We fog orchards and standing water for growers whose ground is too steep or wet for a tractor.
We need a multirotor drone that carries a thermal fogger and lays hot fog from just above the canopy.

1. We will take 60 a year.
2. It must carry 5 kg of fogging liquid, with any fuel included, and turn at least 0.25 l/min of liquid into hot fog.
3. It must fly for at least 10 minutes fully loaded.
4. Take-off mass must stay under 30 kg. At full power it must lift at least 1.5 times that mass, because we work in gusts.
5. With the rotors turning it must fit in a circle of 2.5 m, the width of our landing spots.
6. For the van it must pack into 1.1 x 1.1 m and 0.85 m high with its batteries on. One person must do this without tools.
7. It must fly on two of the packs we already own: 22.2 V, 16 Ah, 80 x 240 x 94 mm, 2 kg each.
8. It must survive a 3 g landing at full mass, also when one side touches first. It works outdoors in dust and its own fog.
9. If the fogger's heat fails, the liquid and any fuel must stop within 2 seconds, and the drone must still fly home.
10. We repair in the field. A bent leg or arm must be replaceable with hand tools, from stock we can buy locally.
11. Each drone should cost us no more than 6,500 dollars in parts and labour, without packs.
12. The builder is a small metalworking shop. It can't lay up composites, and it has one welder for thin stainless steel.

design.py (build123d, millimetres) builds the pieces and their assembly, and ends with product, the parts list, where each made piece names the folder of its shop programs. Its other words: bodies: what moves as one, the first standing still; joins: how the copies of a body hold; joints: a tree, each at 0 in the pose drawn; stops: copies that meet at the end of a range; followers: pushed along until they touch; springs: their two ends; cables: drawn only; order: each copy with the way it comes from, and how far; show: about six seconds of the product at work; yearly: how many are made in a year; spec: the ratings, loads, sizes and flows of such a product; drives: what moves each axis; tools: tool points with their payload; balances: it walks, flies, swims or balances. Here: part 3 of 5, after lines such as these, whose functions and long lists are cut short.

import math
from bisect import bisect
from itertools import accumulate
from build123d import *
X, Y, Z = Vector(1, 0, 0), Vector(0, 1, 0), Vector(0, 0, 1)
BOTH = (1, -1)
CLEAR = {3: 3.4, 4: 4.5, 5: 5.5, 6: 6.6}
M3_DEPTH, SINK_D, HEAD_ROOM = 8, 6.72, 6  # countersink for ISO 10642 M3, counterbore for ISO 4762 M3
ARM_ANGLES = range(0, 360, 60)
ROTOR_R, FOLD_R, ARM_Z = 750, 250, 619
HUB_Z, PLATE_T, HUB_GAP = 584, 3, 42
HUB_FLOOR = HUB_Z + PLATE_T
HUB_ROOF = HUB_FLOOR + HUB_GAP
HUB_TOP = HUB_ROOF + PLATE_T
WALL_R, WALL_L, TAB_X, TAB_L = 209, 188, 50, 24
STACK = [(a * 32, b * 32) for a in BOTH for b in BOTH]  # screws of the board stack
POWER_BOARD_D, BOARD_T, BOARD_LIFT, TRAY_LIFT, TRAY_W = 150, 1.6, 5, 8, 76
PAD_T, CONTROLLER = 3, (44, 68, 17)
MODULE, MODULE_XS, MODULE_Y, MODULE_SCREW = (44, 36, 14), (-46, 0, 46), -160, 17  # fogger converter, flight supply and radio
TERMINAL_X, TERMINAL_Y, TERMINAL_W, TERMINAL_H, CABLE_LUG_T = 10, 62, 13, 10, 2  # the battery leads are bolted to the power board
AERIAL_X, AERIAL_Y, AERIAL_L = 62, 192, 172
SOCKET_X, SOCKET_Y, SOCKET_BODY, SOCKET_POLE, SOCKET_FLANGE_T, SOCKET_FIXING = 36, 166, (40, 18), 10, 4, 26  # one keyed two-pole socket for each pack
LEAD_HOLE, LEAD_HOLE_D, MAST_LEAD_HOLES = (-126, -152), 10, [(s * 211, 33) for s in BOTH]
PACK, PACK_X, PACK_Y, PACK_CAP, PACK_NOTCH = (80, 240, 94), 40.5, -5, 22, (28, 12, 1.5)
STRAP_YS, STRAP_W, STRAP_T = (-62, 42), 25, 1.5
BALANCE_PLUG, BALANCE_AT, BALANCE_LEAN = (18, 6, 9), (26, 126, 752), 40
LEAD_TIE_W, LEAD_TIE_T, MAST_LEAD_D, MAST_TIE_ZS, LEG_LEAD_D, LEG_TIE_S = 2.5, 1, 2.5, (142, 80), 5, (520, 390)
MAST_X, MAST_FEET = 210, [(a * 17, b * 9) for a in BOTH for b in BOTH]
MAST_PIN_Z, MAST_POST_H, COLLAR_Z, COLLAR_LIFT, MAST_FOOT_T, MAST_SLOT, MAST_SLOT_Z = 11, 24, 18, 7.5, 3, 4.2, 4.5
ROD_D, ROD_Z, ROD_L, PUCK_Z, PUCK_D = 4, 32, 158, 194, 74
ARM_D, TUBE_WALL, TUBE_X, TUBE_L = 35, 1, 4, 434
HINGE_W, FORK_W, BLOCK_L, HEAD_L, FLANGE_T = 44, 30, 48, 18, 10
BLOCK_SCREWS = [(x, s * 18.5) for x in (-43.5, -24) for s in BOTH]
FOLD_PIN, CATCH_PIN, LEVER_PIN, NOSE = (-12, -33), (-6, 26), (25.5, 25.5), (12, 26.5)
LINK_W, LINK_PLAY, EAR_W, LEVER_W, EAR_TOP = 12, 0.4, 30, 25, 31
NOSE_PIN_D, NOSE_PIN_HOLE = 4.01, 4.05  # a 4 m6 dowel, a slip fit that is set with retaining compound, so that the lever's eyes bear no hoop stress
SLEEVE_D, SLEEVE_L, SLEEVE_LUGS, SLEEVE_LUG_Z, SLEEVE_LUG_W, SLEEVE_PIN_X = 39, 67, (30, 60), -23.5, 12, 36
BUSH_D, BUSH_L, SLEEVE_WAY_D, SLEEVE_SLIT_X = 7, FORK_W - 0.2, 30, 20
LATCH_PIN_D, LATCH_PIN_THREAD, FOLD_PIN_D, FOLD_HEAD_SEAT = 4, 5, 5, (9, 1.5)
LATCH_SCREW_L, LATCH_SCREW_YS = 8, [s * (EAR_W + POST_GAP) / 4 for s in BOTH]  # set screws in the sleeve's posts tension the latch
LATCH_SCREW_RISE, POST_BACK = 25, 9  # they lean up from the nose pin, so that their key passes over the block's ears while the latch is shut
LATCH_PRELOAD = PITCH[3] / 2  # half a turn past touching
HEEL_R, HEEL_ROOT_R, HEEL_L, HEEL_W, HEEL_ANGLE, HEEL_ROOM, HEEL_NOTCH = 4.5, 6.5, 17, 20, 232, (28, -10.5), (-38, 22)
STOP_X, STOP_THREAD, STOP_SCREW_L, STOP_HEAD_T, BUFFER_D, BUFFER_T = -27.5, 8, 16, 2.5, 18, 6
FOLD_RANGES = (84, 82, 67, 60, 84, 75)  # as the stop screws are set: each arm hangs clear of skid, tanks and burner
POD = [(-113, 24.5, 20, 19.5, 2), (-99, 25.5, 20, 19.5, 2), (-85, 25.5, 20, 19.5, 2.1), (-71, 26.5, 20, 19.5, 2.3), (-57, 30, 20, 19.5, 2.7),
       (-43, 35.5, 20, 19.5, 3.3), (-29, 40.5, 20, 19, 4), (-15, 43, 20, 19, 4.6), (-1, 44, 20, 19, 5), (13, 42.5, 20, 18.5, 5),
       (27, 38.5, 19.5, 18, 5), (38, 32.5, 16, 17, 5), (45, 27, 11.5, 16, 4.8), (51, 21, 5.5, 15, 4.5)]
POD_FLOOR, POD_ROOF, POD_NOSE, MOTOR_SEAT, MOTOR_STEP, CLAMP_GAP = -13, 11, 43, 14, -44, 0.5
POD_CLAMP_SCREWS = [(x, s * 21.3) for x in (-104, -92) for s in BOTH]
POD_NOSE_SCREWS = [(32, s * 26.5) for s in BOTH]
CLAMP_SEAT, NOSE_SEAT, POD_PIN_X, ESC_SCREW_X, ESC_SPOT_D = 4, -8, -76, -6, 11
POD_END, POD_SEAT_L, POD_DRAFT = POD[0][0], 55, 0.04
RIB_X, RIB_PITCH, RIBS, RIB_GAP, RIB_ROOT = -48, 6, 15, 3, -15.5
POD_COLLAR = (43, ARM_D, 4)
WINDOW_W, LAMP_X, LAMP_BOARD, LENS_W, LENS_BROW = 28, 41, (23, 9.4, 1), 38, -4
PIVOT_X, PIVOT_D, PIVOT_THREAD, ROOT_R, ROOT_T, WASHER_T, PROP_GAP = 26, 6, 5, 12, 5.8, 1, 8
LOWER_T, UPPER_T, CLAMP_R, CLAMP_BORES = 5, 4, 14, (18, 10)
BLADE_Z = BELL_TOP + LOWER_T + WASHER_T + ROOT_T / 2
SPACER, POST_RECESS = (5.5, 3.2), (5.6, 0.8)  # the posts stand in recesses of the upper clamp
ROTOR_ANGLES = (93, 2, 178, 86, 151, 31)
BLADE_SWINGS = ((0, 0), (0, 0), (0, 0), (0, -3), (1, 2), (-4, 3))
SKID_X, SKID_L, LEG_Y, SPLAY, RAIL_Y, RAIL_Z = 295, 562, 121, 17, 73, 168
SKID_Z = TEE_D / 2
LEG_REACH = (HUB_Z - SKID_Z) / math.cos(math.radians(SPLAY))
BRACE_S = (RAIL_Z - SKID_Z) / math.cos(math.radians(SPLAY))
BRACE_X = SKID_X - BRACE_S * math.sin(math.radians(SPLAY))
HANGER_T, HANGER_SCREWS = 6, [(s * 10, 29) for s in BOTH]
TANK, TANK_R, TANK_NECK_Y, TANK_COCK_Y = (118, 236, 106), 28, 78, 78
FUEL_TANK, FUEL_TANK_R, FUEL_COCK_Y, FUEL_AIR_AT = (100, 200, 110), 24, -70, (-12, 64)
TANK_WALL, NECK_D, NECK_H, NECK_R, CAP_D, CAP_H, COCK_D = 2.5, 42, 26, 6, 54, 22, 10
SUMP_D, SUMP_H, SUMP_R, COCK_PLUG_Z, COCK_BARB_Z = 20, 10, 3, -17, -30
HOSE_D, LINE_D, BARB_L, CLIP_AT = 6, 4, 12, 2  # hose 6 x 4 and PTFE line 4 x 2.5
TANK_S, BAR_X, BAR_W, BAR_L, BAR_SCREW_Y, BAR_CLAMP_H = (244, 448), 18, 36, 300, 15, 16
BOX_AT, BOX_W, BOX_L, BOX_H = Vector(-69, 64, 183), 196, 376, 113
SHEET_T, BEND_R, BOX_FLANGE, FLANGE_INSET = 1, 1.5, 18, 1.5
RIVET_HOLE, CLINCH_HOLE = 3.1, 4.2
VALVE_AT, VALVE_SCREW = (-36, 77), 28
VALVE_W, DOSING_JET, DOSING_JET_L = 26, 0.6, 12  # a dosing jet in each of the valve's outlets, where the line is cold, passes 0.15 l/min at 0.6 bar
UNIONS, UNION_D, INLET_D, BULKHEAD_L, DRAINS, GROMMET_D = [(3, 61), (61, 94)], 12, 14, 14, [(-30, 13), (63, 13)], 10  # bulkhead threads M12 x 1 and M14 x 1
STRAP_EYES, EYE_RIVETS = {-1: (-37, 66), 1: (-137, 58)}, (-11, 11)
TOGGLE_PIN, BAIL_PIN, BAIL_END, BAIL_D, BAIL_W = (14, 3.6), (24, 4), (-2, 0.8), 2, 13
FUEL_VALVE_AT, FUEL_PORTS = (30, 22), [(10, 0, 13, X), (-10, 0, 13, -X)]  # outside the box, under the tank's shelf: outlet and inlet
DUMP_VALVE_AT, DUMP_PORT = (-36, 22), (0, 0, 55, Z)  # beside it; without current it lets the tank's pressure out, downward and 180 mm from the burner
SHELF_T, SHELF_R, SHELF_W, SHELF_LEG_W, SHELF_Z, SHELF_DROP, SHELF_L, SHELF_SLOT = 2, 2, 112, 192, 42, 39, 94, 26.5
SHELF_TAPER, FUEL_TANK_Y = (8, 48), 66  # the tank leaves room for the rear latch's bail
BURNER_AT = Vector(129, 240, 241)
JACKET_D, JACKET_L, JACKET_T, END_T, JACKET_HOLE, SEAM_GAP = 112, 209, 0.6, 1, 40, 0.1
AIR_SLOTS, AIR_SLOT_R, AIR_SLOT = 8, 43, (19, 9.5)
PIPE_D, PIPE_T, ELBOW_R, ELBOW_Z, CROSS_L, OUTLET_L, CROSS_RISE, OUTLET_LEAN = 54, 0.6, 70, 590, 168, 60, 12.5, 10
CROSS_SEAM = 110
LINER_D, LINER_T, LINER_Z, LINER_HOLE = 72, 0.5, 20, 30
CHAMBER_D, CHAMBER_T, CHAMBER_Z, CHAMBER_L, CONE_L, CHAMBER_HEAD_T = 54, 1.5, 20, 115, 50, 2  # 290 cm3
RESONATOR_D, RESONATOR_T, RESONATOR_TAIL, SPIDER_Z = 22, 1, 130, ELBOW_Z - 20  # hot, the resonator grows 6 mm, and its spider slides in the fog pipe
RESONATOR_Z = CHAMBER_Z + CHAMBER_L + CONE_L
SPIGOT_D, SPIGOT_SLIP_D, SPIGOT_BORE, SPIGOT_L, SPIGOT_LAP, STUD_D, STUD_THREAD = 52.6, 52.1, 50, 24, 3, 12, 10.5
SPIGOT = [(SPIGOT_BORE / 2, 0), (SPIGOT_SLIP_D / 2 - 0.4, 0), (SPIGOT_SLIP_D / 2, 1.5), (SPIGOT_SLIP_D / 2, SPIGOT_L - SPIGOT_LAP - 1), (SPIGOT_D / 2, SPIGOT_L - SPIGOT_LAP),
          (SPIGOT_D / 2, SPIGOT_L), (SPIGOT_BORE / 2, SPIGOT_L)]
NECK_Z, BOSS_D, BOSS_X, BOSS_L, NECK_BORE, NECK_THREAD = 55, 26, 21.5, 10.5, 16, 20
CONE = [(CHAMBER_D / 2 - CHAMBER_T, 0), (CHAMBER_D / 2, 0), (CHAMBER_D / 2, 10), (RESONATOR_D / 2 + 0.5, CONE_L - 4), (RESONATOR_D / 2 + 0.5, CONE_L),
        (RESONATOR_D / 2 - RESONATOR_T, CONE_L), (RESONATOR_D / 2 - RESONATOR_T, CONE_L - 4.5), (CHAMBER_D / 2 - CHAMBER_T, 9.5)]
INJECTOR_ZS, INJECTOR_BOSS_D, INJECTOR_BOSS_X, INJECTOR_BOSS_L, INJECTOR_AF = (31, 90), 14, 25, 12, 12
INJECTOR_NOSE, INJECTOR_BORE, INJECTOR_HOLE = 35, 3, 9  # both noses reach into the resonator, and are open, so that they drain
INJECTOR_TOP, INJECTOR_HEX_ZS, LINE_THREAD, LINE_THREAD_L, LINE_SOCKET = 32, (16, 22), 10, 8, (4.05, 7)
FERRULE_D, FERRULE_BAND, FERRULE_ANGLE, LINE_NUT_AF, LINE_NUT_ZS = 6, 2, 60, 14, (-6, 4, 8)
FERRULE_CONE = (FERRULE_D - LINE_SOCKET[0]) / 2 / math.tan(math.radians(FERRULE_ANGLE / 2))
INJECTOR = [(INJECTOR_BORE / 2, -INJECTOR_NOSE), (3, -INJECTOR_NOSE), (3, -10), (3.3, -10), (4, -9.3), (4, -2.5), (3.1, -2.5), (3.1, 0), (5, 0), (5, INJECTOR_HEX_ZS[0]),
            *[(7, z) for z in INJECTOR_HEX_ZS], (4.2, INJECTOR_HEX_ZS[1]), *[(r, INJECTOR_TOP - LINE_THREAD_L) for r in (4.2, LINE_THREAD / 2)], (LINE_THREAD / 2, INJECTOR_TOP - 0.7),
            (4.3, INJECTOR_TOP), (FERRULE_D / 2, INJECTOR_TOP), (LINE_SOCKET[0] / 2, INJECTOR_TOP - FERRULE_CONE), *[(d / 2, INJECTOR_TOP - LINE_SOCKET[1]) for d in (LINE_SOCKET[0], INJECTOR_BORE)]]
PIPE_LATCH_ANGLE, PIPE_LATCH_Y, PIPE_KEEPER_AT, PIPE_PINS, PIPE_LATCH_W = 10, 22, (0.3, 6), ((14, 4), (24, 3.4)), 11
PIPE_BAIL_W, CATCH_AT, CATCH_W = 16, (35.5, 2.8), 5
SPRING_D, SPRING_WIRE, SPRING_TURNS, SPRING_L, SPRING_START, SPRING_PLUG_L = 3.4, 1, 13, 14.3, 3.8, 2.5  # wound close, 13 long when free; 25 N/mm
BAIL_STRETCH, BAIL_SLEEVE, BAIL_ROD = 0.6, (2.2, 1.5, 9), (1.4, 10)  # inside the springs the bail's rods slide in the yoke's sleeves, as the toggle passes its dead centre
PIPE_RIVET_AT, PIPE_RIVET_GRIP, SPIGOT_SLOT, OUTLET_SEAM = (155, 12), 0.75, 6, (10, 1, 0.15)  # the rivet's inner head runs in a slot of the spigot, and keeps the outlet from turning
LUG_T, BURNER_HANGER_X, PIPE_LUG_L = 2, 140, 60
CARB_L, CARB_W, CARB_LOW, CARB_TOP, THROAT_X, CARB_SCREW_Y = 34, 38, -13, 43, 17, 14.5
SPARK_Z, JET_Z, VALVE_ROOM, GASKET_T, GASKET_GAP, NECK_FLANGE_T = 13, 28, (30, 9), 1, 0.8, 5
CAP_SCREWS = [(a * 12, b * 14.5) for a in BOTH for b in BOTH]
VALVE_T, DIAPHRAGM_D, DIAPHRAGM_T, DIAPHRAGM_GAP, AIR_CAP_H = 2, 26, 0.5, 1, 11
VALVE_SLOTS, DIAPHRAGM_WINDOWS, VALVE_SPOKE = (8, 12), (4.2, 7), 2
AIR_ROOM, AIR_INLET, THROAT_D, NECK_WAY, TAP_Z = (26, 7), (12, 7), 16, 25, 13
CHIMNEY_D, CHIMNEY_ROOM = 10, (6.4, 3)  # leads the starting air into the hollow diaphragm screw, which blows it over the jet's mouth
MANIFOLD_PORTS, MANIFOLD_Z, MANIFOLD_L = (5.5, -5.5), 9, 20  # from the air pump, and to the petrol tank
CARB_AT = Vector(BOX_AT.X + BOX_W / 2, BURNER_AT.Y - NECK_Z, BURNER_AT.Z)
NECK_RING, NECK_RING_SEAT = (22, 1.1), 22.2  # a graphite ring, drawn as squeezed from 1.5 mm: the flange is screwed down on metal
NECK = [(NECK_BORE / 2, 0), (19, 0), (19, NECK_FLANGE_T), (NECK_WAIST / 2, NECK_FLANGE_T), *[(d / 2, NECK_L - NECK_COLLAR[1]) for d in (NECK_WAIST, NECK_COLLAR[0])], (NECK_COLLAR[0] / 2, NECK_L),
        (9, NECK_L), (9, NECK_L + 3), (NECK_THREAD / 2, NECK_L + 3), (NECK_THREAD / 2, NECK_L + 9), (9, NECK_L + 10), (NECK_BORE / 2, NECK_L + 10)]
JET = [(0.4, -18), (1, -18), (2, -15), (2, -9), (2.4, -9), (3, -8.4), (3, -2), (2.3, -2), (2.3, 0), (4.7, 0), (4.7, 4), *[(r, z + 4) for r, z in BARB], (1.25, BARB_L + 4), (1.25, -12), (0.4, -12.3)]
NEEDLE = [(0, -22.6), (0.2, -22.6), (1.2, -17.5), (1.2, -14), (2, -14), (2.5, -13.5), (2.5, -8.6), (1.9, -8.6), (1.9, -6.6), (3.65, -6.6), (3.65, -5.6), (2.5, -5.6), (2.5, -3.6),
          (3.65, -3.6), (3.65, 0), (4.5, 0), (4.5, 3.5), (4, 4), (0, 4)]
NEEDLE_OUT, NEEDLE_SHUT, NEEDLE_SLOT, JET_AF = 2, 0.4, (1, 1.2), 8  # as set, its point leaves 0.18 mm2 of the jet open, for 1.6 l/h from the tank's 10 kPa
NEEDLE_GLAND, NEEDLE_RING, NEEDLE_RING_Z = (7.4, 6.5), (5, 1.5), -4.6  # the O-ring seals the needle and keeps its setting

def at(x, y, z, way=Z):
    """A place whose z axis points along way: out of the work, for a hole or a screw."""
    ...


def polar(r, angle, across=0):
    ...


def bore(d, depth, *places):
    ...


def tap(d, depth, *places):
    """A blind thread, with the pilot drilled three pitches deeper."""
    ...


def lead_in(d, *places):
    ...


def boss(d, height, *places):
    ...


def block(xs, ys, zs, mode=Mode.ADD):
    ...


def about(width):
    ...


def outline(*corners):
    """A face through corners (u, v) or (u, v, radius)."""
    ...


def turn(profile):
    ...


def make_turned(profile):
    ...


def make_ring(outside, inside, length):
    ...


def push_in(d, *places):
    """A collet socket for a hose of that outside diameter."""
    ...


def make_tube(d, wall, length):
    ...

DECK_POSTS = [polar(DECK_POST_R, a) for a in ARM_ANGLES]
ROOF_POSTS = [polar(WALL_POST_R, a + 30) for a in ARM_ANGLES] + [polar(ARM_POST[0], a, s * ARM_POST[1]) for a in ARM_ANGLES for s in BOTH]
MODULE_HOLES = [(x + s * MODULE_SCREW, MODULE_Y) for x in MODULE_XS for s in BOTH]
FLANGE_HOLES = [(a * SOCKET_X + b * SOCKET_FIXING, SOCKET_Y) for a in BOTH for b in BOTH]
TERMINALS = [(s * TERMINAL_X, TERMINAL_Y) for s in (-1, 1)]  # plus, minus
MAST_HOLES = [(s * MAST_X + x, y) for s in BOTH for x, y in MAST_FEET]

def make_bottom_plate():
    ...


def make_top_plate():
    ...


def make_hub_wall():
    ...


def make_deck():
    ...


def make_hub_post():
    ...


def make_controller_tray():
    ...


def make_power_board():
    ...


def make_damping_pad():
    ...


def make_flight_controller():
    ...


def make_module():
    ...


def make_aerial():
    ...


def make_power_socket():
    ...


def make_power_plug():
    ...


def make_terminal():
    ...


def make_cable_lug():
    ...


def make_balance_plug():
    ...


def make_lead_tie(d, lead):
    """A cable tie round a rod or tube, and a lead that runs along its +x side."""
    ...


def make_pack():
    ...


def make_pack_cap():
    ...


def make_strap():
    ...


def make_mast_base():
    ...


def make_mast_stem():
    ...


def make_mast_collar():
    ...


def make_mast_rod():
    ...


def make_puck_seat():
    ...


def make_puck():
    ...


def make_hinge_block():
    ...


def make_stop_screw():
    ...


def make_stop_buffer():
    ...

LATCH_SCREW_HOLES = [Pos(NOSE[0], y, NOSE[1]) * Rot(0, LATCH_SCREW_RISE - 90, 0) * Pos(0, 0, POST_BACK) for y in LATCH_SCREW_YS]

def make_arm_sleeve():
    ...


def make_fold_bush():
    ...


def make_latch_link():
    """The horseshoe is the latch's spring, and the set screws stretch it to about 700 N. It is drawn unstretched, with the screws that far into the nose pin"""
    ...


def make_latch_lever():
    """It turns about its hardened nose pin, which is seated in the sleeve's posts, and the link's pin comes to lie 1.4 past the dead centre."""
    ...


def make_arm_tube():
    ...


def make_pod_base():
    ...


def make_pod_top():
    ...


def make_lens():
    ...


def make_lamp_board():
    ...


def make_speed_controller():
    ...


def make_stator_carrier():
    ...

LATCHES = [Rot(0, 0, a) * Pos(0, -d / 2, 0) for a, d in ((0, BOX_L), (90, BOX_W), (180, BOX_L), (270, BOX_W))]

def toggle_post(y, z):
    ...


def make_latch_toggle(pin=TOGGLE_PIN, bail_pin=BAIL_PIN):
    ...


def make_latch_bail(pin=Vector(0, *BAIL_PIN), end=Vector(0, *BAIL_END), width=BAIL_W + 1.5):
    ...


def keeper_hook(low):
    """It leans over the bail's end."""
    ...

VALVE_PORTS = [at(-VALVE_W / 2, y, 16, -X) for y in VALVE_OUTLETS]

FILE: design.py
def make_grommet(grip):
    return make_turned([(3.2, 1.5), (6.5, 1.5), (6.5, 0), (GROMMET_D / 2, 0), (GROMMET_D / 2, -grip), (6, -grip), (5, -grip - 1.5), (3.2, -grip - 1.5)])


# ---------------------------------------------------------------- burner
def make_rolled(d, t, length, hole=None):
    """A rolled shell with its butt seam toward +y; hole: diameter and height of one toward +x."""
    with BuildPart() as shell:
        add(make_tube(d, t, length))
        block(about(SEAM_GAP), (0, d), (0, length), Mode.SUBTRACT)
        if hole:
            bore(hole[0], d / 2, at(d / 2, 0, hole[1], X))
    return shell.part


def make_jacket():
    return make_rolled(JACKET_D, JACKET_T, JACKET_L, (JACKET_HOLE, NECK_Z))


def make_liner():
    return make_rolled(LINER_D, LINER_T, JACKET_L - LINER_Z, (LINER_HOLE, NECK_Z - LINER_Z))


SPIGOT_SLOT_Z = SPIGOT_L - SPIGOT_LAP - PIPE_RIVET_AT[1] + 0.5


def make_spigot():
    with BuildPart() as spigot:
        turn(SPIGOT)
        with BuildSketch(Plane.YZ):
            SlotCenterToCenter(2 * SPIGOT_SLOT_Z, SPIGOT_SLOT, rotation=90)
        extrude(amount=SPIGOT_D, mode=Mode.SUBTRACT)
    return spigot.part


def make_jacket_front():
    with BuildPart() as ring:
        with BuildSketch():
            Circle(JACKET_D / 2)
            Circle(PIPE_D / 2 + 0.1, mode=Mode.SUBTRACT)
            with PolarLocations(AIR_SLOT_R, AIR_SLOTS, 12):
                SlotOverall(*AIR_SLOT, rotation=90, mode=Mode.SUBTRACT)
        extrude(amount=END_T)
    return ring.part


def make_jacket_rear():
    return make_ring(JACKET_D, CLEAR[6], END_T)


def make_chamber():
    with BuildPart() as chamber:
        add(make_tube(CHAMBER_D, CHAMBER_T, CHAMBER_L))
        bore(BOSS_D + 0.1, 10, at(CHAMBER_D / 2, 0, NECK_Z - CHAMBER_Z, X))
    return chamber.part


def make_chamber_head():
    with BuildPart() as head:
        boss(CHAMBER_D - 2 * CHAMBER_T - 0.2, CHAMBER_HEAD_T, at(0, 0, 0))
    return head.part


def make_chamber_stud():
    with BuildPart() as stud:
        boss(STUD_D, CHAMBER_Z, at(0, 0, 0))
        tap(6, STUD_THREAD, at(0, 0, 0, -Z))
    return stud.part


def make_cone():
    return make_turned(CONE)


def make_neck_boss():
    """It is tacked in the jig with the neck screwed home, so that the neck's two screws come level."""
    return make_ring(BOSS_D, NECK_THREAD, BOSS_L)


def bent_tube(d, wall, before, after):
    """Along z, through a quarter bend that starts at the origin, and on along x."""
    with BuildPart() as tube:
        with BuildLine(Plane.XZ):
            if before:
                Line((0, -before), (0, 0))
            CenterArc((ELBOW_R, 0), ELBOW_R, 180, -90)
            if after:
                Line((ELBOW_R, ELBOW_R), (ELBOW_R + after, ELBOW_R))
        with BuildSketch(Plane.XY.offset(-before)):
            Circle(d / 2)
            if wall:
                Circle(d / 2 - wall, mode=Mode.SUBTRACT)
        sweep()
    return tube.part


RESONATOR_HOLES = [at(ELBOW_R + z, 0, ELBOW_R - RESONATOR_D / 2, -Z) for z in INJECTOR_ZS]


def make_resonator():
    with BuildPart() as tube:
        add(bent_tube(RESONATOR_D, RESONATOR_T, ELBOW_Z - RESONATOR_Z, RESONATOR_TAIL))
        bore(INJECTOR_HOLE, 4, *RESONATOR_HOLES)
    return tube.part


def make_elbow():
    return bent_tube(PIPE_D, PIPE_T, 0, 0)


def make_spider():
    with BuildPart() as spider:
        with BuildSketch():
            with PolarLocations(15, 3, 60):
                Rectangle(30, 5)
            Circle(PIPE_D / 2 - PIPE_T - 0.2, mode=Mode.INTERSECT)
            Circle(RESONATOR_D / 2 + 3)
            Circle(RESONATOR_D / 2 + 0.1, mode=Mode.SUBTRACT)
        extrude(amount=END_T)
    return spider.part


def make_fog_pipe():
    return make_tube(PIPE_D, PIPE_T, ELBOW_Z - JACKET_L)


def make_cross_pipe():
    with BuildPart() as pipe:
        add(make_tube(PIPE_D, PIPE_T, CROSS_SEAM))
        bore(INJECTOR_BOSS_D + 0.1, 6, *[at(PIPE_D / 2, 0, z, X) for z in INJECTOR_ZS])
    return pipe.part


PIPE_RIVET = Rot(0, 0, PIPE_RIVET_AT[0]) * at(PIPE_D / 2, 0, CROSS_L - CROSS_SEAM - PIPE_RIVET_AT[1], X)


def make_pipe_socket():
    with BuildPart() as socket:
        add(make_tube(PIPE_D, PIPE_T, CROSS_L - CROSS_SEAM))
        bore(RIVET_HOLE, 2, PIPE_RIVET)
    return socket.part


def make_outlet():
    back, width, depth = OUTLET_SEAM
    with BuildPart() as outlet:
        add(make_tube(PIPE_D, PIPE_T, OUTLET_L))
        add(Pos(0, 0, OUTLET_L - back - width) * make_tube(PIPE_D, depth, width), mode=Mode.SUBTRACT)
    return outlet.part


def make_injector_boss():
    return make_ring(INJECTOR_BOSS_D, 8, INJECTOR_BOSS_L)


def make_hexagonal(profile, across_flats):
    with BuildPart() as piece:
        turn(profile)
        with BuildSketch():
            RegularPolygon(across_flats / 2, 6, major_radius=False)
        extrude(amount=50, both=True, mode=Mode.INTERSECT)
    return piece.part


def make_injector():
    return make_hexagonal(INJECTOR, INJECTOR_AF)


def make_ferrule():
    """As set, with both edges closed on the line."""
    edge, low, high = LINE_SOCKET[0] / 2, -FERRULE_CONE, FERRULE_BAND + FERRULE_CONE
    return make_turned([(LINE_D / 2, low), (edge, low), (FERRULE_D / 2, 0), (FERRULE_D / 2, FERRULE_BAND), (edge, high), (LINE_D / 2, high)])


def make_line_nut():
    (low, shoulder, top), hole = LINE_NUT_ZS, LINE_SOCKET[0] / 2
    return make_hexagonal([(LINE_THREAD / 2, low), (LINE_NUT_AF / 2, low), (8.2, low + 0.7), (8.2, shoulder), (5, top), (hole, top), (hole, FERRULE_BAND + FERRULE_CONE),
                           (FERRULE_D / 2, FERRULE_BAND), (LINE_THREAD / 2, FERRULE_BAND)], LINE_NUT_AF)


def make_dosing_jet():
    with BuildPart() as jet:
        turn([(DOSING_JET / 2, -5), (2.5, -5), (2.5, 0), (4.5, 0), (4.5, DOSING_JET_L - 10), (1, DOSING_JET_L - 10), (1, -4), (DOSING_JET / 2, -4)])
        push_in(LINE_D, at(0, 0, DOSING_JET_L - 10))
    return jet.part


ON_ELBOW = Pos(ELBOW_R, 0, 0) * Rot(0, PIPE_LATCH_ANGLE, 0) * Plane((-ELBOW_R - PIPE_D / 2, 0, -PIPE_LATCH_Y), x_dir=-Y, z_dir=-X).location
ON_SOCKET = Plane((-PIPE_D / 2 - PIPE_KEEPER_AT[0], 0, -PIPE_KEEPER_AT[1]), x_dir=-Y, z_dir=-X).location


def make_pipe_latch():
    """Its foot, like the keeper's, is drawn with the weld that fills it up to the pipe"""
    y, z = CATCH_AT
    with BuildPart() as base:
        block(about(PIPE_LATCH_W), (9, y + 3), (-2.5, 1))
        add(ON_ELBOW.inverse() * bent_tube(PIPE_D, 0, 0, 0), mode=Mode.SUBTRACT)
        toggle_post(*PIPE_PINS[0])
        for s in BOTH:
            block((s * (CATCH_W / 2 + 0.1), s * (CATCH_W / 2 + 1.5)), (y - 1.7, y + 1.7), (1, z + 1.5))
        boss(1.6, CATCH_W + 2, at(-CATCH_W / 2 - 1, y, z, X))
    return base.part


def make_pipe_toggle():
    return make_latch_toggle(*PIPE_PINS)


PIPE_BAIL_ENDS = Vector(0, *PIPE_PINS[1]), (ON_ELBOW.inverse() * ON_SOCKET * Pos(0, *BAIL_END)).position
PIPE_BAIL_WAY = (PIPE_BAIL_ENDS[1] - PIPE_BAIL_ENDS[0]).normalized()
PIPE_SPRINGS = [at(*PIPE_BAIL_ENDS[0] + PIPE_BAIL_WAY * SPRING_START + X * x, PIPE_BAIL_WAY) for x in about(PIPE_BAIL_W)]


def bail_half(seat, way):
    """What lies beyond one end of the springs, with the two plugs that they are screwed onto."""
    plugs = [spring * at(0, 0, seat, way) for spring in PIPE_SPRINGS]
    with BuildPart() as half:
        add(make_latch_bail(*PIPE_BAIL_ENDS, PIPE_BAIL_W))
        split(bisect_by=Plane(plugs[0]), keep=Keep.BOTTOM)
        boss(SPRING_D - SPRING_WIRE, SPRING_PLUG_L, *plugs)
    return half.part


def make_pipe_bail():
    with BuildPart() as bail:
        add(bail_half(SPRING_L, -Z))
        boss(*BAIL_ROD, *[spring * at(0, 0, SPRING_L, -Z) for spring in PIPE_SPRINGS])
    return bail.part


def make_pipe_yoke():
    outside, inside, length = BAIL_SLEEVE
    with BuildPart() as yoke:
        add(bail_half(0, Z))
        boss(outside, length, *PIPE_SPRINGS)
        bore(inside, length - SPRING_PLUG_L, *[spring * Pos(0, 0, length) for spring in PIPE_SPRINGS])
    return yoke.part


def make_pipe_spring():
    with BuildPart() as spring:
        with BuildLine():
            path = Helix(SPRING_L / SPRING_TURNS, SPRING_L, SPRING_D / 2)
        with BuildSketch(Plane(path @ 0, z_dir=path % 0)):
            Circle(SPRING_WIRE / 2)
        sweep(is_frenet=True)
    return spring.part


def make_pipe_catch():
    """The toggle pushes it aside by its ramp, and it springs back over the toggle's tail."""
    y, z = CATCH_AT
    with BuildPart() as catch:
        extrude(Plane.YZ * outline((y - 1.6, z - 1.6, 1.5), (y + 1.2, z - 1.6, 1), (39.5, 5.5, 2), (39.5, 9.5), (42, 11.5), (41, 12.5), (y, 8.2), (y, 7.6), (37.5, 7.6), (37.5, 5.2),
                                   (36.5, z + 1.6), (y - 1.6, z + 1.6, 1.5)), CATCH_W / 2, both=True)
        bore(1.7, CATCH_W, at(CATCH_W / 2, y, z, X))
    return catch.part


def make_pipe_keeper():
    with BuildPart() as keeper:
        block(about(8), (-1, 3), (-1, 1))
        keeper_hook(1)
        add(ON_SOCKET.inverse() * bent_tube(PIPE_D, 0, 20, 0), mode=Mode.SUBTRACT)
    return keeper.part


LUG_TOP = BURNER_AT.Z - math.sqrt((JACKET_D / 2) ** 2 - (BURNER_HANGER_X - LUG_T - BURNER_AT.X) ** 2) - RAIL_Z
LUG_HOLES = [(z, y) for y, z in HANGER_SCREWS]


def make_burner_lug():
    with BuildPart() as lug:
        extrude(outline((20, -17, 3), (40, -17, 6), (90, LUG_TOP - 6), (90, LUG_TOP), (20, LUG_TOP)), LUG_T)
        bore(CLEAR[4], LUG_T, *[at(x, y, LUG_T) for x, y in LUG_HOLES])
    return lug.part


PIPE_LUG_TOP = BURNER_AT.Z - PIPE_D / 2 - RAIL_Z


def make_pipe_lug():
    """Stands on the front rail, under the burner's centre of mass."""
    half, low = PIPE_LUG_L / 2, HANGER_SCREWS[0][1] - 6
    with BuildPart() as lug:
        extrude(outline((-17, low, 3), (17, low, 3), (half, PIPE_LUG_TOP - 3), (half, PIPE_LUG_TOP), (-half, PIPE_LUG_TOP), (-half, PIPE_LUG_TOP - 3)), LUG_T)
        bore(CLEAR[4], LUG_T, *[at(x, y, LUG_T) for x, y in HANGER_SCREWS])
    return lug.part


def make_neck():
    with BuildPart() as neck:
        turn(NECK)
        bore(4, NECK_FLANGE_T, *[at(s * CARB_SCREW_Y, 0, NECK_FLANGE_T) for s in BOTH])
    return neck.part


def make_neck_gasket():
    return make_ring(NECK_RING[0], NECK_BORE, NECK_RING[1])


def carb_sketch():
    with BuildSketch() as sketch:
        RectangleRounded(CARB_L, CARB_W, 4)
    return sketch.sketch


def make_carburettor():
    with BuildPart() as carb:
        extrude(Plane((THROAT_X, 0, CARB_LOW)) * carb_sketch(), CARB_TOP - CARB_LOW)
        bore(*VALVE_ROOM, at(THROAT_X, 0, CARB_TOP))
        bore(THROAT_D, CARB_TOP, at(THROAT_X, 0, CARB_TOP))
        bore(NECK_BORE, NECK_WAY, at(CARB_L, 0, 0, X))
        bore(NECK_RING_SEAT, NECK_RING[1], at(CARB_L, 0, 0, X))
        bore(CLEAR[4], CARB_L, *[at(CARB_L, s * CARB_SCREW_Y, 0, X) for s in BOTH])
        bore(10, CARB_W / 2, at(THROAT_X, -CARB_W / 2, SPARK_Z, -Y))  # spark plug M10 x 1
        bore(5, CARB_W / 2, at(THROAT_X, -CARB_W / 2, JET_Z, -Y))
        bore(*NEEDLE_GLAND, at(THROAT_X, -CARB_W / 2, JET_Z, -Y))
        lead_in(NEEDLE_GLAND[0], at(THROAT_X, -CARB_W / 2, JET_Z, -Y))
        bore(6, CARB_W / 2, at(THROAT_X, CARB_W / 2, JET_Z, Y))
        bore(5, CARB_W / 2, at(THROAT_X, CARB_W / 2, TAP_Z, Y))  # pressure tap for the flame switch
        tap(3, M3_DEPTH, *[at(THROAT_X + x, y, CARB_TOP) for x, y in CAP_SCREWS])
    return carb.part


def make_valve_gasket():
    with BuildPart() as gasket:
        extrude(carb_sketch(), GASKET_T)
        bore(VALVE_ROOM[0], GASKET_T, at(0, 0, GASKET_T))
        bore(CLEAR[3], GASKET_T, *[at(x, y, GASKET_T) for x, y in CAP_SCREWS])
    return gasket.part


def windows(radii, count):
    """A ring of openings between spokes."""
    with BuildSketch() as sketch:
        Circle(radii[1])
        Circle(radii[0], mode=Mode.SUBTRACT)
        with PolarLocations(radii[1], count, 45):
            Rectangle(radii[1], VALVE_SPOKE, mode=Mode.SUBTRACT)
        fillet(sketch.vertices(), 0.8)
    return sketch.sketch


def make_valve_plate():
    with BuildPart() as plate:
        extrude(carb_sketch() - windows(VALVE_SLOTS, 4), VALVE_T)
        bore(CLEAR[3], VALVE_T, *[at(x, y, VALVE_T) for x, y in [(0, 0), *CAP_SCREWS]])
    return plate.part


def make_windowed_disc(hole, t):
    with BuildPart() as disc:
        add(make_ring(DIAPHRAGM_D, hole, t))
        extrude(windows(DIAPHRAGM_WINDOWS, 3), t, mode=Mode.SUBTRACT)
    return disc.part


def make_backing_plate():
    return make_windowed_disc(CLEAR[3], END_T)


def make_diaphragm():
    """A check valve: it floats on its spacer, and each firing blows it against the valve plate, whose slots it covers."""
    return make_windowed_disc(5.75, DIAPHRAGM_T)


def make_valve_spacer():
    return make_ring(*SPACER, DIAPHRAGM_T + DIAPHRAGM_GAP)

def make_air_cap():
    with BuildPart() as cap:
        extrude(carb_sketch(), AIR_CAP_H)
        bore(*AIR_ROOM, at(0, 0, 0, -Z))
        block(about(CARB_L), about(AIR_INLET[0]), (0, AIR_INLET[1]), Mode.SUBTRACT)
        block(about(AIR_INLET[0]), about(CARB_W), (0, AIR_INLET[1]), Mode.SUBTRACT)
        boss(CHIMNEY_D, AIR_CAP_H, at(0, 0, 0))
        bore(*CHIMNEY_ROOM, at(0, 0, 0, -Z))
        bore(6, AIR_CAP_H, at(0, 0, AIR_CAP_H))
        bore(CLEAR[3], AIR_CAP_H, *[at(x, y, AIR_CAP_H) for x, y in CAP_SCREWS])
    return cap.part


def make_air_manifold():
    with BuildPart() as manifold:
        turn([(0, -5), (3, -5), (3, 0), (7, 0), (7, 16, 4), (0, 16)])
        boss(9, THROAT_X - 2, at(0, 0, MANIFOLD_Z, -X))  # relief valve
        boss(HOSE_D + 6, MANIFOLD_L, *[at(x, 0, MANIFOLD_Z, Y) for x in MANIFOLD_PORTS])
        bore(HOSE_D, 14, *[at(x, MANIFOLD_L, MANIFOLD_Z, Y) for x in MANIFOLD_PORTS])
        bore(3, MANIFOLD_Z + 6.5, at(0, 0, -5, -Z))
        bore(3, 9, at(0, 0, MANIFOLD_Z, Vector(-MANIFOLD_PORTS[0], -7, 0)))
    return manifold.part


def make_pressure_tap():
    with BuildPart() as fitting:
        turn([(1, -5), (2.5, -5), (2.5, 0), (4.5, 0), (4.5, 6), (1, 6)])
        push_in(LINE_D, at(0, 0, 6))
    return fitting.part


def make_fuel_jet():
    return make_hexagonal(JET, JET_AF)


def make_needle():
    with BuildPart() as needle:
        turn(NEEDLE)
        block(about(10), about(NEEDLE_SLOT[0]), (NEEDLE[-1][1] - NEEDLE_SLOT[1], NEEDLE[-1][1]), Mode.SUBTRACT)
    return needle.part


def make_o_ring(inside, cord):
    with BuildPart() as ring:
        Torus((inside + cord) / 2, cord / 2)
    return ring.part


def make_spark_plug():
    with BuildPart() as plug:
        turn([(0, -15), (1, -15), (1, -9), (5, -9), (5, 0), (6.8, 0), (6.8, 10), (4.5, 10), (4.5, 26), (2, 26), (2, 32), (0, 32)])
        with BuildSketch(Plane.XY.offset(4)):
            RegularPolygon(7, 6, major_radius=False)
        extrude(amount=6)
    return plug.part


def make_plug_cap():
    with BuildPart() as cap:
        turn([(4.35, 14), (8, 14), (9, 28), (9, 42, 5), (0, 42), (0, 32), (2, 32), (2, 26), (4.35, 26)])
        boss(11, 22, at(0, 0, 37.5, Vector(0.3, 0, 1)))
    return cap.part


# ---------------------------------------------------------------- standard parts
# Screws without a locking nut are set with medium threadlocker, fittings with thread sealant, and the burner's threads with anti-seize paste
# The diaphragm's nut stands in the flame, so its lock is a crimped thread of steel
HEADS = {"ISO4762": {3: (5.5, 3), 4: (7, 4), 5: (8.5, 5)}, "ISO7380": {3: (5.7, 1.65), 4: (7.6, 2.2), 5: (9.5, 2.75), 6: (10.5, 3.3)}, "ISO10642": {3: (6.72, 1.86)}}
NUTS = {"ISO10511 M3": (3, 5.5, 4), "ISO10511 M4": (4, 7, 5), "ISO4035 M6": (6, 10, 3), "DIN980 M3": (3, 5.5, 3.7), "M12 ring nut": (12, 14, 4), "M14 ring nut": (14, 17, 4), "M16 ring nut": (16, 19, 3)}


def key_socket(across_flats, top, depth):
    with BuildSketch(Plane.XY.offset(top)) as socket:
        RegularPolygon(across_flats / 2, 6, major_radius=False)
    extrude(socket.sketch, -depth, mode=Mode.SUBTRACT)


def make_screw(name):
    kind, size = name.split(" M")
    d, length = map(int, size.split("x"))
    head, high = HEADS[kind][d]
    r, shank = head / 2, [(d / 2, 0.4 - length), (d / 2 - 0.4, -length), (0, -length)]
    with BuildPart() as screw:
        if kind == "ISO10642":
            turn([(0, 0), (r, 0), (d / 2, -high), *shank])
        elif kind == "ISO7380":
            turn([(0, high), (0.42 * r, high), (r, 0.45 * high, high / 2), (r, 0), (d / 2, 0), *shank])
        else:
            turn([(0, high), (r - 0.3, high), (r, high - 0.3), (r, 0), (d / 2, 0), *shank])
        key_socket(d * (0.8 if kind == "ISO4762" else 0.62), 0 if kind == "ISO10642" else high, 0.6 * high)
    return screw.part


def make_set_screw(d, length):
    with BuildPart() as screw:
        turn([(0, 0), (d / 2, 0), (d / 2, 0.12 * d - length), (0.38 * d, -length), (0, -length)])
        key_socket(d / 2, 0, 2)
    return screw.part


def make_vented_screw():
    with BuildPart() as screw:
        add(make_screw("ISO7380 M3x10"))
        bore(1, 12, at(0, 0, 2))
    return screw.part


def make_shoulder_screw(d, grip, thread_d, thread_l):
    r, head = d / 2 - 0.02, 0.75 * d + 0.5
    with BuildPart() as screw:
        turn([(0, 2.2), (head - 0.6, 2.2), (head, 1.6), (head, 0), (r, 0), (r, -grip), (thread_d / 2, -grip), (thread_d / 2, -grip - thread_l), (0, -grip - thread_l)])
        key_socket(d / 2, 2.2, 2)
    return screw.part


def make_nut(name):
    d, across_flats, high = NUTS[name]
    with BuildPart() as nut:
        with BuildSketch():
            RegularPolygon(across_flats / 2, 6, major_radius=False)
            Circle(d / 2, mode=Mode.SUBTRACT)
        extrude(amount=high)
    return nut.part


def make_rivet(grip):
    return make_turned([(0, 1.8), (1.4, 1.4), (2.6, 0), (1.5, 0), (1.5, -grip), (2.6, -grip), (1.4, -grip - 1.4), (0, -grip - 1.8)])


def make_dowel(d, length):
    return make_turned([(0, 0), (d / 2 - 0.3, 0), (d / 2, 0.3), (d / 2, length - 0.3), (d / 2 - 0.3, length), (0, length)])


# ---------------------------------------------------------------- places
ORIGIN = Location()
HINGES = [Rot(0, 0, a) * Pos(FOLD_R, 0, ARM_Z) for a in ARM_ANGLES]
PODS = [Rot(0, 0, a) * Pos(ROTOR_R, 0, ARM_Z) for a in ARM_ANGLES]
ROTORS = [Pos(pod.position) * Rot(0, 0, a) for pod, a in zip(PODS, ROTOR_ANGLES)]
PIVOTS = [Rot(0, 0, a) * Pos(PIVOT_X, 0, BLADE_Z) for a in (0, 180)]
BLADE_PLACES = [[rotor * pivot * Rot(0, 0, a) for pivot, a in zip(PIVOTS, swings)] for rotor, swings in zip(ROTORS, BLADE_SWINGS)]
MASTS = [Pos(s * MAST_X, 0, HUB_TOP) for s in BOTH]
STOP_SCREWS = [hinge * Pos(STOP_X, 0, FOLD_PIN[1] + polar(HEEL_L, HEEL_ANGLE - fold)[1] + HEEL_R + BUFFER_T) for hinge, fold in zip(HINGES, FOLD_RANGES)]
PACKS = [Pos(s * PACK_X, PACK_Y, HUB_TOP + PLATE_T) for s in BOTH]
BALANCE_PLUGS = [Pos(s * BALANCE_AT[0], *BALANCE_AT[1:]) * Rot(0, -s * BALANCE_LEAN, 0) for s in BOTH]
POWER_SOCKETS = [Pos(s * SOCKET_X, SOCKET_Y, HUB_TOP) for s in BOTH]
SIDES = [Rot(0, 0, a) for a in (0, 180)]  # right, left
GEAR = [side * Pos(SKID_X, 0, SKID_Z) * Rot(0, -SPLAY, 0) for side in SIDES]
LEGS = [gear * Pos(0, s * LEG_Y, 0) for gear in GEAR for s in BOTH]
BRACE_TEES = [gear * Pos(0, s * LEG_Y, BRACE_S) * Rot(s * 90, 0, 0) for gear in GEAR for s in BOTH]
RAIL_TEES = [side * Pos(BRACE_X, s * RAIL_Y, RAIL_Z) * Rot(0, -90, 0) for side in SIDES for s in BOTH]
TEES = LEGS + BRACE_TEES + RAIL_TEES
LEG_SOCKETS = [leg * Pos(0, 0, LEG_REACH) for leg in LEGS]
BAR_CLAMPS = [GEAR[1] * Pos(0, s * LEG_Y, h) * Rot(0, 0, 180) for h in TANK_S for s in BOTH]
BARS = [GEAR[1] * Plane((BAR_X, 0, h), x_dir=Y, z_dir=X).location for h in TANK_S]
TANK_SEATS = [GEAR[1] * Pos(BAR_X + PLATE_T + TANK[0] / 2, 0, h) for h in TANK_S]
TANKS = [seat * Rot(0, 0, a) for seat, a in zip(TANK_SEATS, (0, 180))]
BOX = Pos(BOX_AT)
SHELF = BOX * Pos(0, BOX_L / 2, 0)
FUEL = SHELF * Pos(0, FUEL_TANK_Y, SHELF_Z + FUEL_TANK[2] / 2)
FUEL_PLACE = FUEL * Rot(0, 0, -90)
CAPS = [tank * Pos(0, TANK_NECK_Y, TANK[2] / 2 + NECK_H) for tank in TANKS] + [FUEL_PLACE * Pos(0, 0, FUEL_TANK[2] / 2 + NECK_H)]
COCKS = [tank * Pos(0, TANK_COCK_Y, -TANK[2] / 2 - SUMP_H) * Rot(0, 0, 45) for tank in TANKS] + [FUEL_PLACE * Pos(0, FUEL_COCK_Y, -FUEL_TANK[2] / 2 - SUMP_H) * Rot(0, 0, 180)]
TANK_AIR = FUEL_PLACE * Pos(*FUEL_AIR_AT, FUEL_TANK[2] / 2) * Rot(0, 180, 0)
FUEL_VALVE, DUMP_VALVE = (SHELF * Plane((x, SHELF_T, z), x_dir=X, z_dir=Y).location for x, z in (FUEL_VALVE_AT, DUMP_VALVE_AT))
HANGERS = [Plane((BOX_AT.X + side * BOX_W / 2, s * RAIL_Y, RAIL_Z), x_dir=side * Y, z_dir=side * X).location for side in (-1, 1) for s in BOTH]
HANGERS += [Plane((BURNER_HANGER_X, RAIL_Y, RAIL_Z), x_dir=-Z, z_dir=X).location, Plane((BURNER_AT.X + LUG_T / 2, -RAIL_Y, RAIL_Z), x_dir=Y, z_dir=X).location]
LID = BOX * Pos(0, 0, BOX_H + SHEET_T)
BURNER = Plane(BURNER_AT, x_dir=-X, z_dir=-Y).location
BEND = BURNER * Pos(0, 0, ELBOW_Z) * Rot(0, 0, -CROSS_RISE)
CROSS = BEND * Plane((ELBOW_R, 0, ELBOW_R), x_dir=-Z, z_dir=X).location
OUTLET_BEND = CROSS * Pos(0, 0, CROSS_L) * Rot(0, 0, 90 - OUTLET_LEAN)
OUTLET = OUTLET_BEND * at(ELBOW_R, 0, ELBOW_R, X)
INJECTORS = [CROSS * at(INJECTOR_BOSS_X + INJECTOR_BOSS_L, 0, z, X) for z in INJECTOR_ZS]
LID_LATCHES, PIPE_LATCH, PIPE_KEEPER = [LID * latch for latch in LATCHES], OUTLET_BEND * ON_ELBOW, OUTLET_BEND * ON_SOCKET
PIPE_SOCKET = OUTLET_BEND * Pos(0, 0, CROSS_SEAM - CROSS_L)
CARB = Pos(CARB_AT)
EARTH_LUG = CARB * Plane((-SHEET_T, -CARB_SCREW_Y, 0), x_dir=-Z, z_dir=-X).location
JET_PLACE, PRESSURE_TAP = (CARB * at(THROAT_X, CARB_W / 2, z, Y) for z in (JET_Z, TAP_Z))
BARBS = [cock * at(0, 0, COCK_BARB_Z, -Z) for cock in COCKS] + [FUEL_VALVE * at(*port) for port in FUEL_PORTS] + [JET_PLACE * Pos(0, 0, JET[11][1]), DUMP_VALVE * at(*DUMP_PORT)]
VALVE = CARB * Pos(THROAT_X, 0, CARB_TOP + GASKET_GAP)
MANIFOLD = VALVE * Pos(0, 0, VALVE_T + AIR_CAP_H)
NEEDLE_PLACE = CARB * at(THROAT_X, -CARB_W / 2 - NEEDLE_OUT, JET_Z, -Y)
SPARK = CARB * Plane((THROAT_X, -CARB_W / 2, SPARK_Z), x_dir=-Z, z_dir=-Y).location
ON_FRONT = lambda x, z, lift: BOX * Plane((x, lift + SHEET_T - BOX_L / 2, z), x_dir=X, z_dir=Y).location
DOSING_JETS = [ON_FRONT(*VALVE_AT, 0) * port for port in VALVE_PORTS]
FRONT = lambda x, z, lift=0: BOX * at(x, -BOX_L / 2 - lift, z, -Y)
REAR = lambda x, z, lift=0: BOX * at(x, BOX_L / 2 + lift, z, Y)
LEFT = lambda y, z, lift=0: BOX * at(-BOX_W / 2 - lift, y, z, -X)
RIGHT = lambda y, z, lift=0: BOX * at(BOX_W / 2 + lift, y, z, X)
EYES = [BOX * Plane((side * BOX_W / 2, y, z), x_dir=Y, z_dir=side * X).location for side, (y, z) in STRAP_EYES.items()]
FLIP = Rot(180, 0, 0)
BOARD_Z = HUB_FLOOR + BOARD_LIFT
TRAY_Z, TERMINAL_Z = BOARD_Z + BOARD_T + TRAY_LIFT, BOARD_Z + BOARD_T + TERMINAL_H
SCREWS = {"Block top screw": "ISO10642 M3x10", "Block bottom screw": "ISO7380 M3x10", "Post top screw": "ISO10642 M3x10", "Post bottom screw": "ISO7380 M3x10", "Deck screw": "ISO10642 M3x12",
          "Socket screw": "ISO7380 M4x10", "Stack screw": "ISO7380 M3x25", "Module screw": "ISO7380 M3x8", "Mast screw": "ISO10642 M3x6", "Flange screw": "ISO10642 M3x6",
          "Sleeve screw": "ISO4762 M3x12", "Tube bolt": "ISO4762 M4x45", "Pod bolt": "ISO4762 M4x45", "Pod clamp screw": "ISO4762 M3x10",
          "Pod nose screw": "ISO4762 M3x14", "Controller screw": "ISO4762 M5x10", "Motor screw": "ISO7380 M4x10", "Shaft screw": "ISO7380 M5x10", "Propeller screw": "ISO10642 M3x25",
          "Tee bar screw": "ISO4762 M3x10", "Tee stem screw": "ISO4762 M3x10", "Leg screw": "ISO4762 M3x10", "Bar clamp screw": "ISO4762 M3x10", "Bar screw": "ISO10642 M3x10",
          "Hanger clamp screw": "ISO4762 M3x10", "Hanger screw": "ISO7380 M4x8", "Fuel valve screw": "ISO7380 M3x8", "Pump screw": "ISO7380 M4x10", "Valve screw": "ISO7380 M4x8",
          "Foot screw": "ISO7380 M3x6", "Board screw": "ISO7380 M3x6", "Chamber screw": "ISO7380 M6x10", "Carburettor screw": "ISO4762 M4x40", "Air cap screw": "ISO4762 M3x20",
          "Terminal screw": "ISO7380 M6x10"}
NUT_NAMES = {"Stack nut": "ISO10511 M3", "Aerial nut": "ISO4035 M6", "Fold nut": "ISO10511 M4", "Tube nut": "ISO10511 M4", "Pod nut": "ISO10511 M4"}
# Shoulder screws: diameter and length of the shoulder, then of the thread
SHOULDER_SCREWS = {"Catch pin": (LATCH_PIN_D, EAR_W - LATCH_PIN_THREAD, 3, LATCH_PIN_THREAD), "Lever pin": (LATCH_PIN_D, LEVER_W - LATCH_PIN_THREAD, 3, LATCH_PIN_THREAD),
                   "Blade bolt": (PIVOT_D, PROP_GAP + UPPER_T, PIVOT_THREAD, LOWER_T), "Fold bolt": (FOLD_PIN_D, 40, 4, 8)}


def copies(piece, frames, places=(ORIGIN,)):
    return [frame * place * piece for frame in frames for place in places]


def screws(name, frames, places=(ORIGIN,)):
    if name in SHOULDER_SCREWS:
        return copies(make_shoulder_screw(*SHOULDER_SCREWS[name]), frames, places)
    return copies(make_screw(SCREWS[name]) if name in SCREWS else make_nut(NUT_NAMES[name]), frames, places)


def up(points, z):
    return [Pos(x, y, z) for x, y in points]


def down(points, z):
    return [at(x, y, z, -Z) for x, y in points]


if __name__ == "__main__":
    block_top, block_low = HUB_TOP - ARM_Z, HUB_Z - ARM_Z
    module, rivet = make_module(), make_rivet(2 * SHEET_T)
    assembly = Compound(children=[
        Pos(0, 0, HUB_Z) * make_bottom_plate(),  # Bottom plate-1
        Pos(0, 0, HUB_ROOF) * make_top_plate(),  # Top plate-1
        *copies(make_hub_wall(), [Rot(0, 0, a + 30) for a in ARM_ANGLES], [Plane((WALL_R - PLATE_T / 2, 0, HUB_FLOOR + HUB_GAP / 2), x_dir=Y, z_dir=X).location]),  # Hub wall
        *copies(make_hub_post(), up(DECK_POSTS + ROOF_POSTS, HUB_FLOOR)),  # Hub post
        *screws("Post bottom screw", down(DECK_POSTS + ROOF_POSTS, HUB_Z)),  # Post bottom screw
        *screws("Post top screw", up(ROOF_POSTS, HUB_TOP)),  # Post top screw
        Pos(0, 0, HUB_TOP) * make_deck(),  # Deck-1
        *screws("Deck screw", up(DECK_POSTS, HUB_TOP + PLATE_T)),  # Deck screw
        *copies(make_pack(), PACKS),  # Battery
        *copies(make_pack_cap(), PACKS, SIDES),  # Battery cap
        *copies(make_strap(), [Pos(0, y, HUB_TOP + PLATE_T) for y in STRAP_YS]),  # Battery strap
        *copies(make_balance_plug(), BALANCE_PLUGS),  # Balance plug
        *copies(make_power_socket(), POWER_SOCKETS),  # Power socket
        *screws("Flange screw", down(FLANGE_HOLES, HUB_ROOF)),  # Flange screw
        *copies(make_power_plug(), POWER_SOCKETS),  # Power plug
        *screws("Stack screw", down(STACK, HUB_Z)),  # Stack screw
        *copies(make_ring(6, 3.2, BOARD_LIFT), up(STACK, HUB_FLOOR)),  # Board spacer
        Pos(0, 0, BOARD_Z) * make_power_board(),  # Power board-1
        *copies(make_terminal(), up(TERMINALS, BOARD_Z + BOARD_T)),  # Board terminal
        *copies(make_cable_lug(), up(TERMINALS, TERMINAL_Z)),  # Cable lug
        *screws("Terminal screw", up(TERMINALS, TERMINAL_Z + CABLE_LUG_T)),  # Terminal screw
        *copies(make_ring(6, 3.2, TRAY_LIFT), up(STACK, BOARD_Z + BOARD_T)),  # Tray spacer
        Pos(0, 0, TRAY_Z) * make_controller_tray(),  # Controller tray-1
        *screws("Stack nut", up(STACK, TRAY_Z + PLATE_T)),  # Stack nut
        Pos(0, 0, TRAY_Z + PLATE_T) * make_damping_pad(),  # Damping pad-1
        Pos(0, 0, TRAY_Z + PLATE_T + PAD_T) * make_flight_controller(),  # Flight controller-1
        Pos(MODULE_XS[0], MODULE_Y, HUB_FLOOR) * module,  # Converter-1
        Pos(MODULE_XS[1], MODULE_Y, HUB_FLOOR) * module,  # Flight supply-1
        Pos(MODULE_XS[2], MODULE_Y, HUB_FLOOR) * module,  # Radio-1
        *screws("Module screw", down(MODULE_HOLES, HUB_Z)),  # Module screw
        *copies(make_aerial(), [Pos(s * AERIAL_X, AERIAL_Y, HUB_Z) for s in BOTH]),  # Aerial
        *screws("Aerial nut", [Pos(s * AERIAL_X, AERIAL_Y, HUB_FLOOR) for s in BOTH]),  # Aerial nut
        *copies(make_grommet(PLATE_T), up([LEAD_HOLE], HUB_FLOOR) + up(MAST_LEAD_HOLES, HUB_TOP)),  # Hub grommet

        *copies(make_mast_base(), MASTS),  # Mast base
        *screws("Mast screw", down(MAST_HOLES, HUB_ROOF)),  # Mast screw
        *copies(make_mast_stem(), MASTS),  # Mast stem
        *copies(make_dowel(3, 14), MASTS, [at(-7, 0, MAST_PIN_Z, X)]),  # Mast pin
        *copies(make_mast_collar(), MASTS),  # Mast collar
        *copies(make_mast_rod(), MASTS, [Pos(0, 0, ROD_Z)]),  # Mast rod
        *copies(make_puck_seat(), MASTS),  # Puck seat
        *copies(make_puck(), MASTS, [Pos(0, 0, PUCK_Z)]),  # Satellite puck
        *copies(make_lead_tie(ROD_D, MAST_LEAD_D), MASTS, [Pos(0, 0, z) * Rot(0, 0, -90) for z in MAST_TIE_ZS]),  # Mast tie

        *copies(make_hinge_block(), HINGES),  # Hinge block
        *screws("Block top screw", HINGES, up(BLOCK_SCREWS, block_top)),  # Block top screw
        *screws("Block bottom screw", HINGES, down(BLOCK_SCREWS, block_low)),  # Block bottom screw
        *copies(make_stop_screw(), STOP_SCREWS),  # Stop screw
        *copies(make_stop_buffer(), STOP_SCREWS),  # Stop buffer
        *copies(make_arm_sleeve(), HINGES),  # Arm sleeve
        *copies(make_fold_bush(), HINGES, [at(FOLD_PIN[0], -BUSH_L / 2, FOLD_PIN[1], Y)]),  # Fold bush
        *screws("Fold bolt", HINGES, [at(FOLD_PIN[0], FOLD_HEAD_SEAT[1] - HINGE_W / 2, FOLD_PIN[1], -Y)]),  # Fold bolt
        *screws("Fold nut", HINGES, [at(FOLD_PIN[0], HINGE_W / 2, FOLD_PIN[1], Y)]),  # Fold nut
        *copies(make_latch_link(), HINGES),  # Latch link
        *copies(make_latch_lever(), HINGES),  # Latch lever
        *copies(make_dowel(NOSE_PIN_D, EAR_W), HINGES, [at(NOSE[0], -EAR_W / 2, NOSE[1], Y)]),  # Nose pin
        *screws("Catch pin", HINGES, [at(CATCH_PIN[0], -EAR_W / 2, CATCH_PIN[1], -Y)]),  # Catch pin
        *screws("Lever pin", HINGES, [at(LEVER_PIN[0], -LEVER_W / 2, LEVER_PIN[1], -Y)]),  # Lever pin
        *screws("Sleeve screw", HINGES, [at(x, -SLEEVE_LUG_W / 2, SLEEVE_LUG_Z, -Y) for x in SLEEVE_LUGS]),  # Sleeve screw
        *screws("Tube bolt", HINGES, [at(SLEEVE_PIN_X, -SLEEVE_D / 2, 0, -Y)]),  # Tube bolt
        *screws("Tube nut", HINGES, [at(SLEEVE_PIN_X, SLEEVE_D / 2, 0, Y)]),  # Tube nut
        *copies(make_arm_tube(), HINGES, [Pos(TUBE_X, 0, 0)]),  # Arm tube
        *copies(make_set_screw(3, LATCH_SCREW_L), HINGES, [hole * Pos(0, 0, LATCH_PIN_D / 2 + LATCH_SCREW_L - LATCH_PRELOAD - POST_BACK) for hole in LATCH_SCREW_HOLES]),  # Latch screw

        *copies(make_pod_base(), PODS),  # Pod base
        *copies(make_pod_top(), PODS),  # Pod top
        *copies(make_ring(*POD_COLLAR), PODS, [at(POD_END, 0, 0, -X)]),  # Pod collar
        *screws("Pod bolt", PODS, [at(POD_PIN_X, 0, -POD[2][3], -Z)]),  # Pod bolt
        *screws("Pod nut", PODS, [at(POD_PIN_X, 0, POD[2][3])]),  # Pod nut
        *screws("Pod clamp screw", PODS, up(POD_CLAMP_SCREWS, CLAMP_SEAT)),  # Pod clamp screw
        *screws("Pod nose screw", PODS, down(POD_NOSE_SCREWS, NOSE_SEAT)),  # Pod nose screw
        *copies(make_speed_controller(), PODS, [Pos(ESC_SCREW_X, 0, POD_FLOOR)]),  # Speed controller
        *screws("Controller screw", PODS, [at(ESC_SCREW_X, 0, RIB_ROOT, -Z)]),  # Controller screw
        *copies(make_lens(), PODS),  # Lens
        *copies(make_lamp_board(), PODS, [Plane((LAMP_X, 0, POD_FLOOR / 2), x_dir=Y, z_dir=X).location]),  # Lamp board
        *copies(make_stator_carrier(), PODS),  # Stator carrier
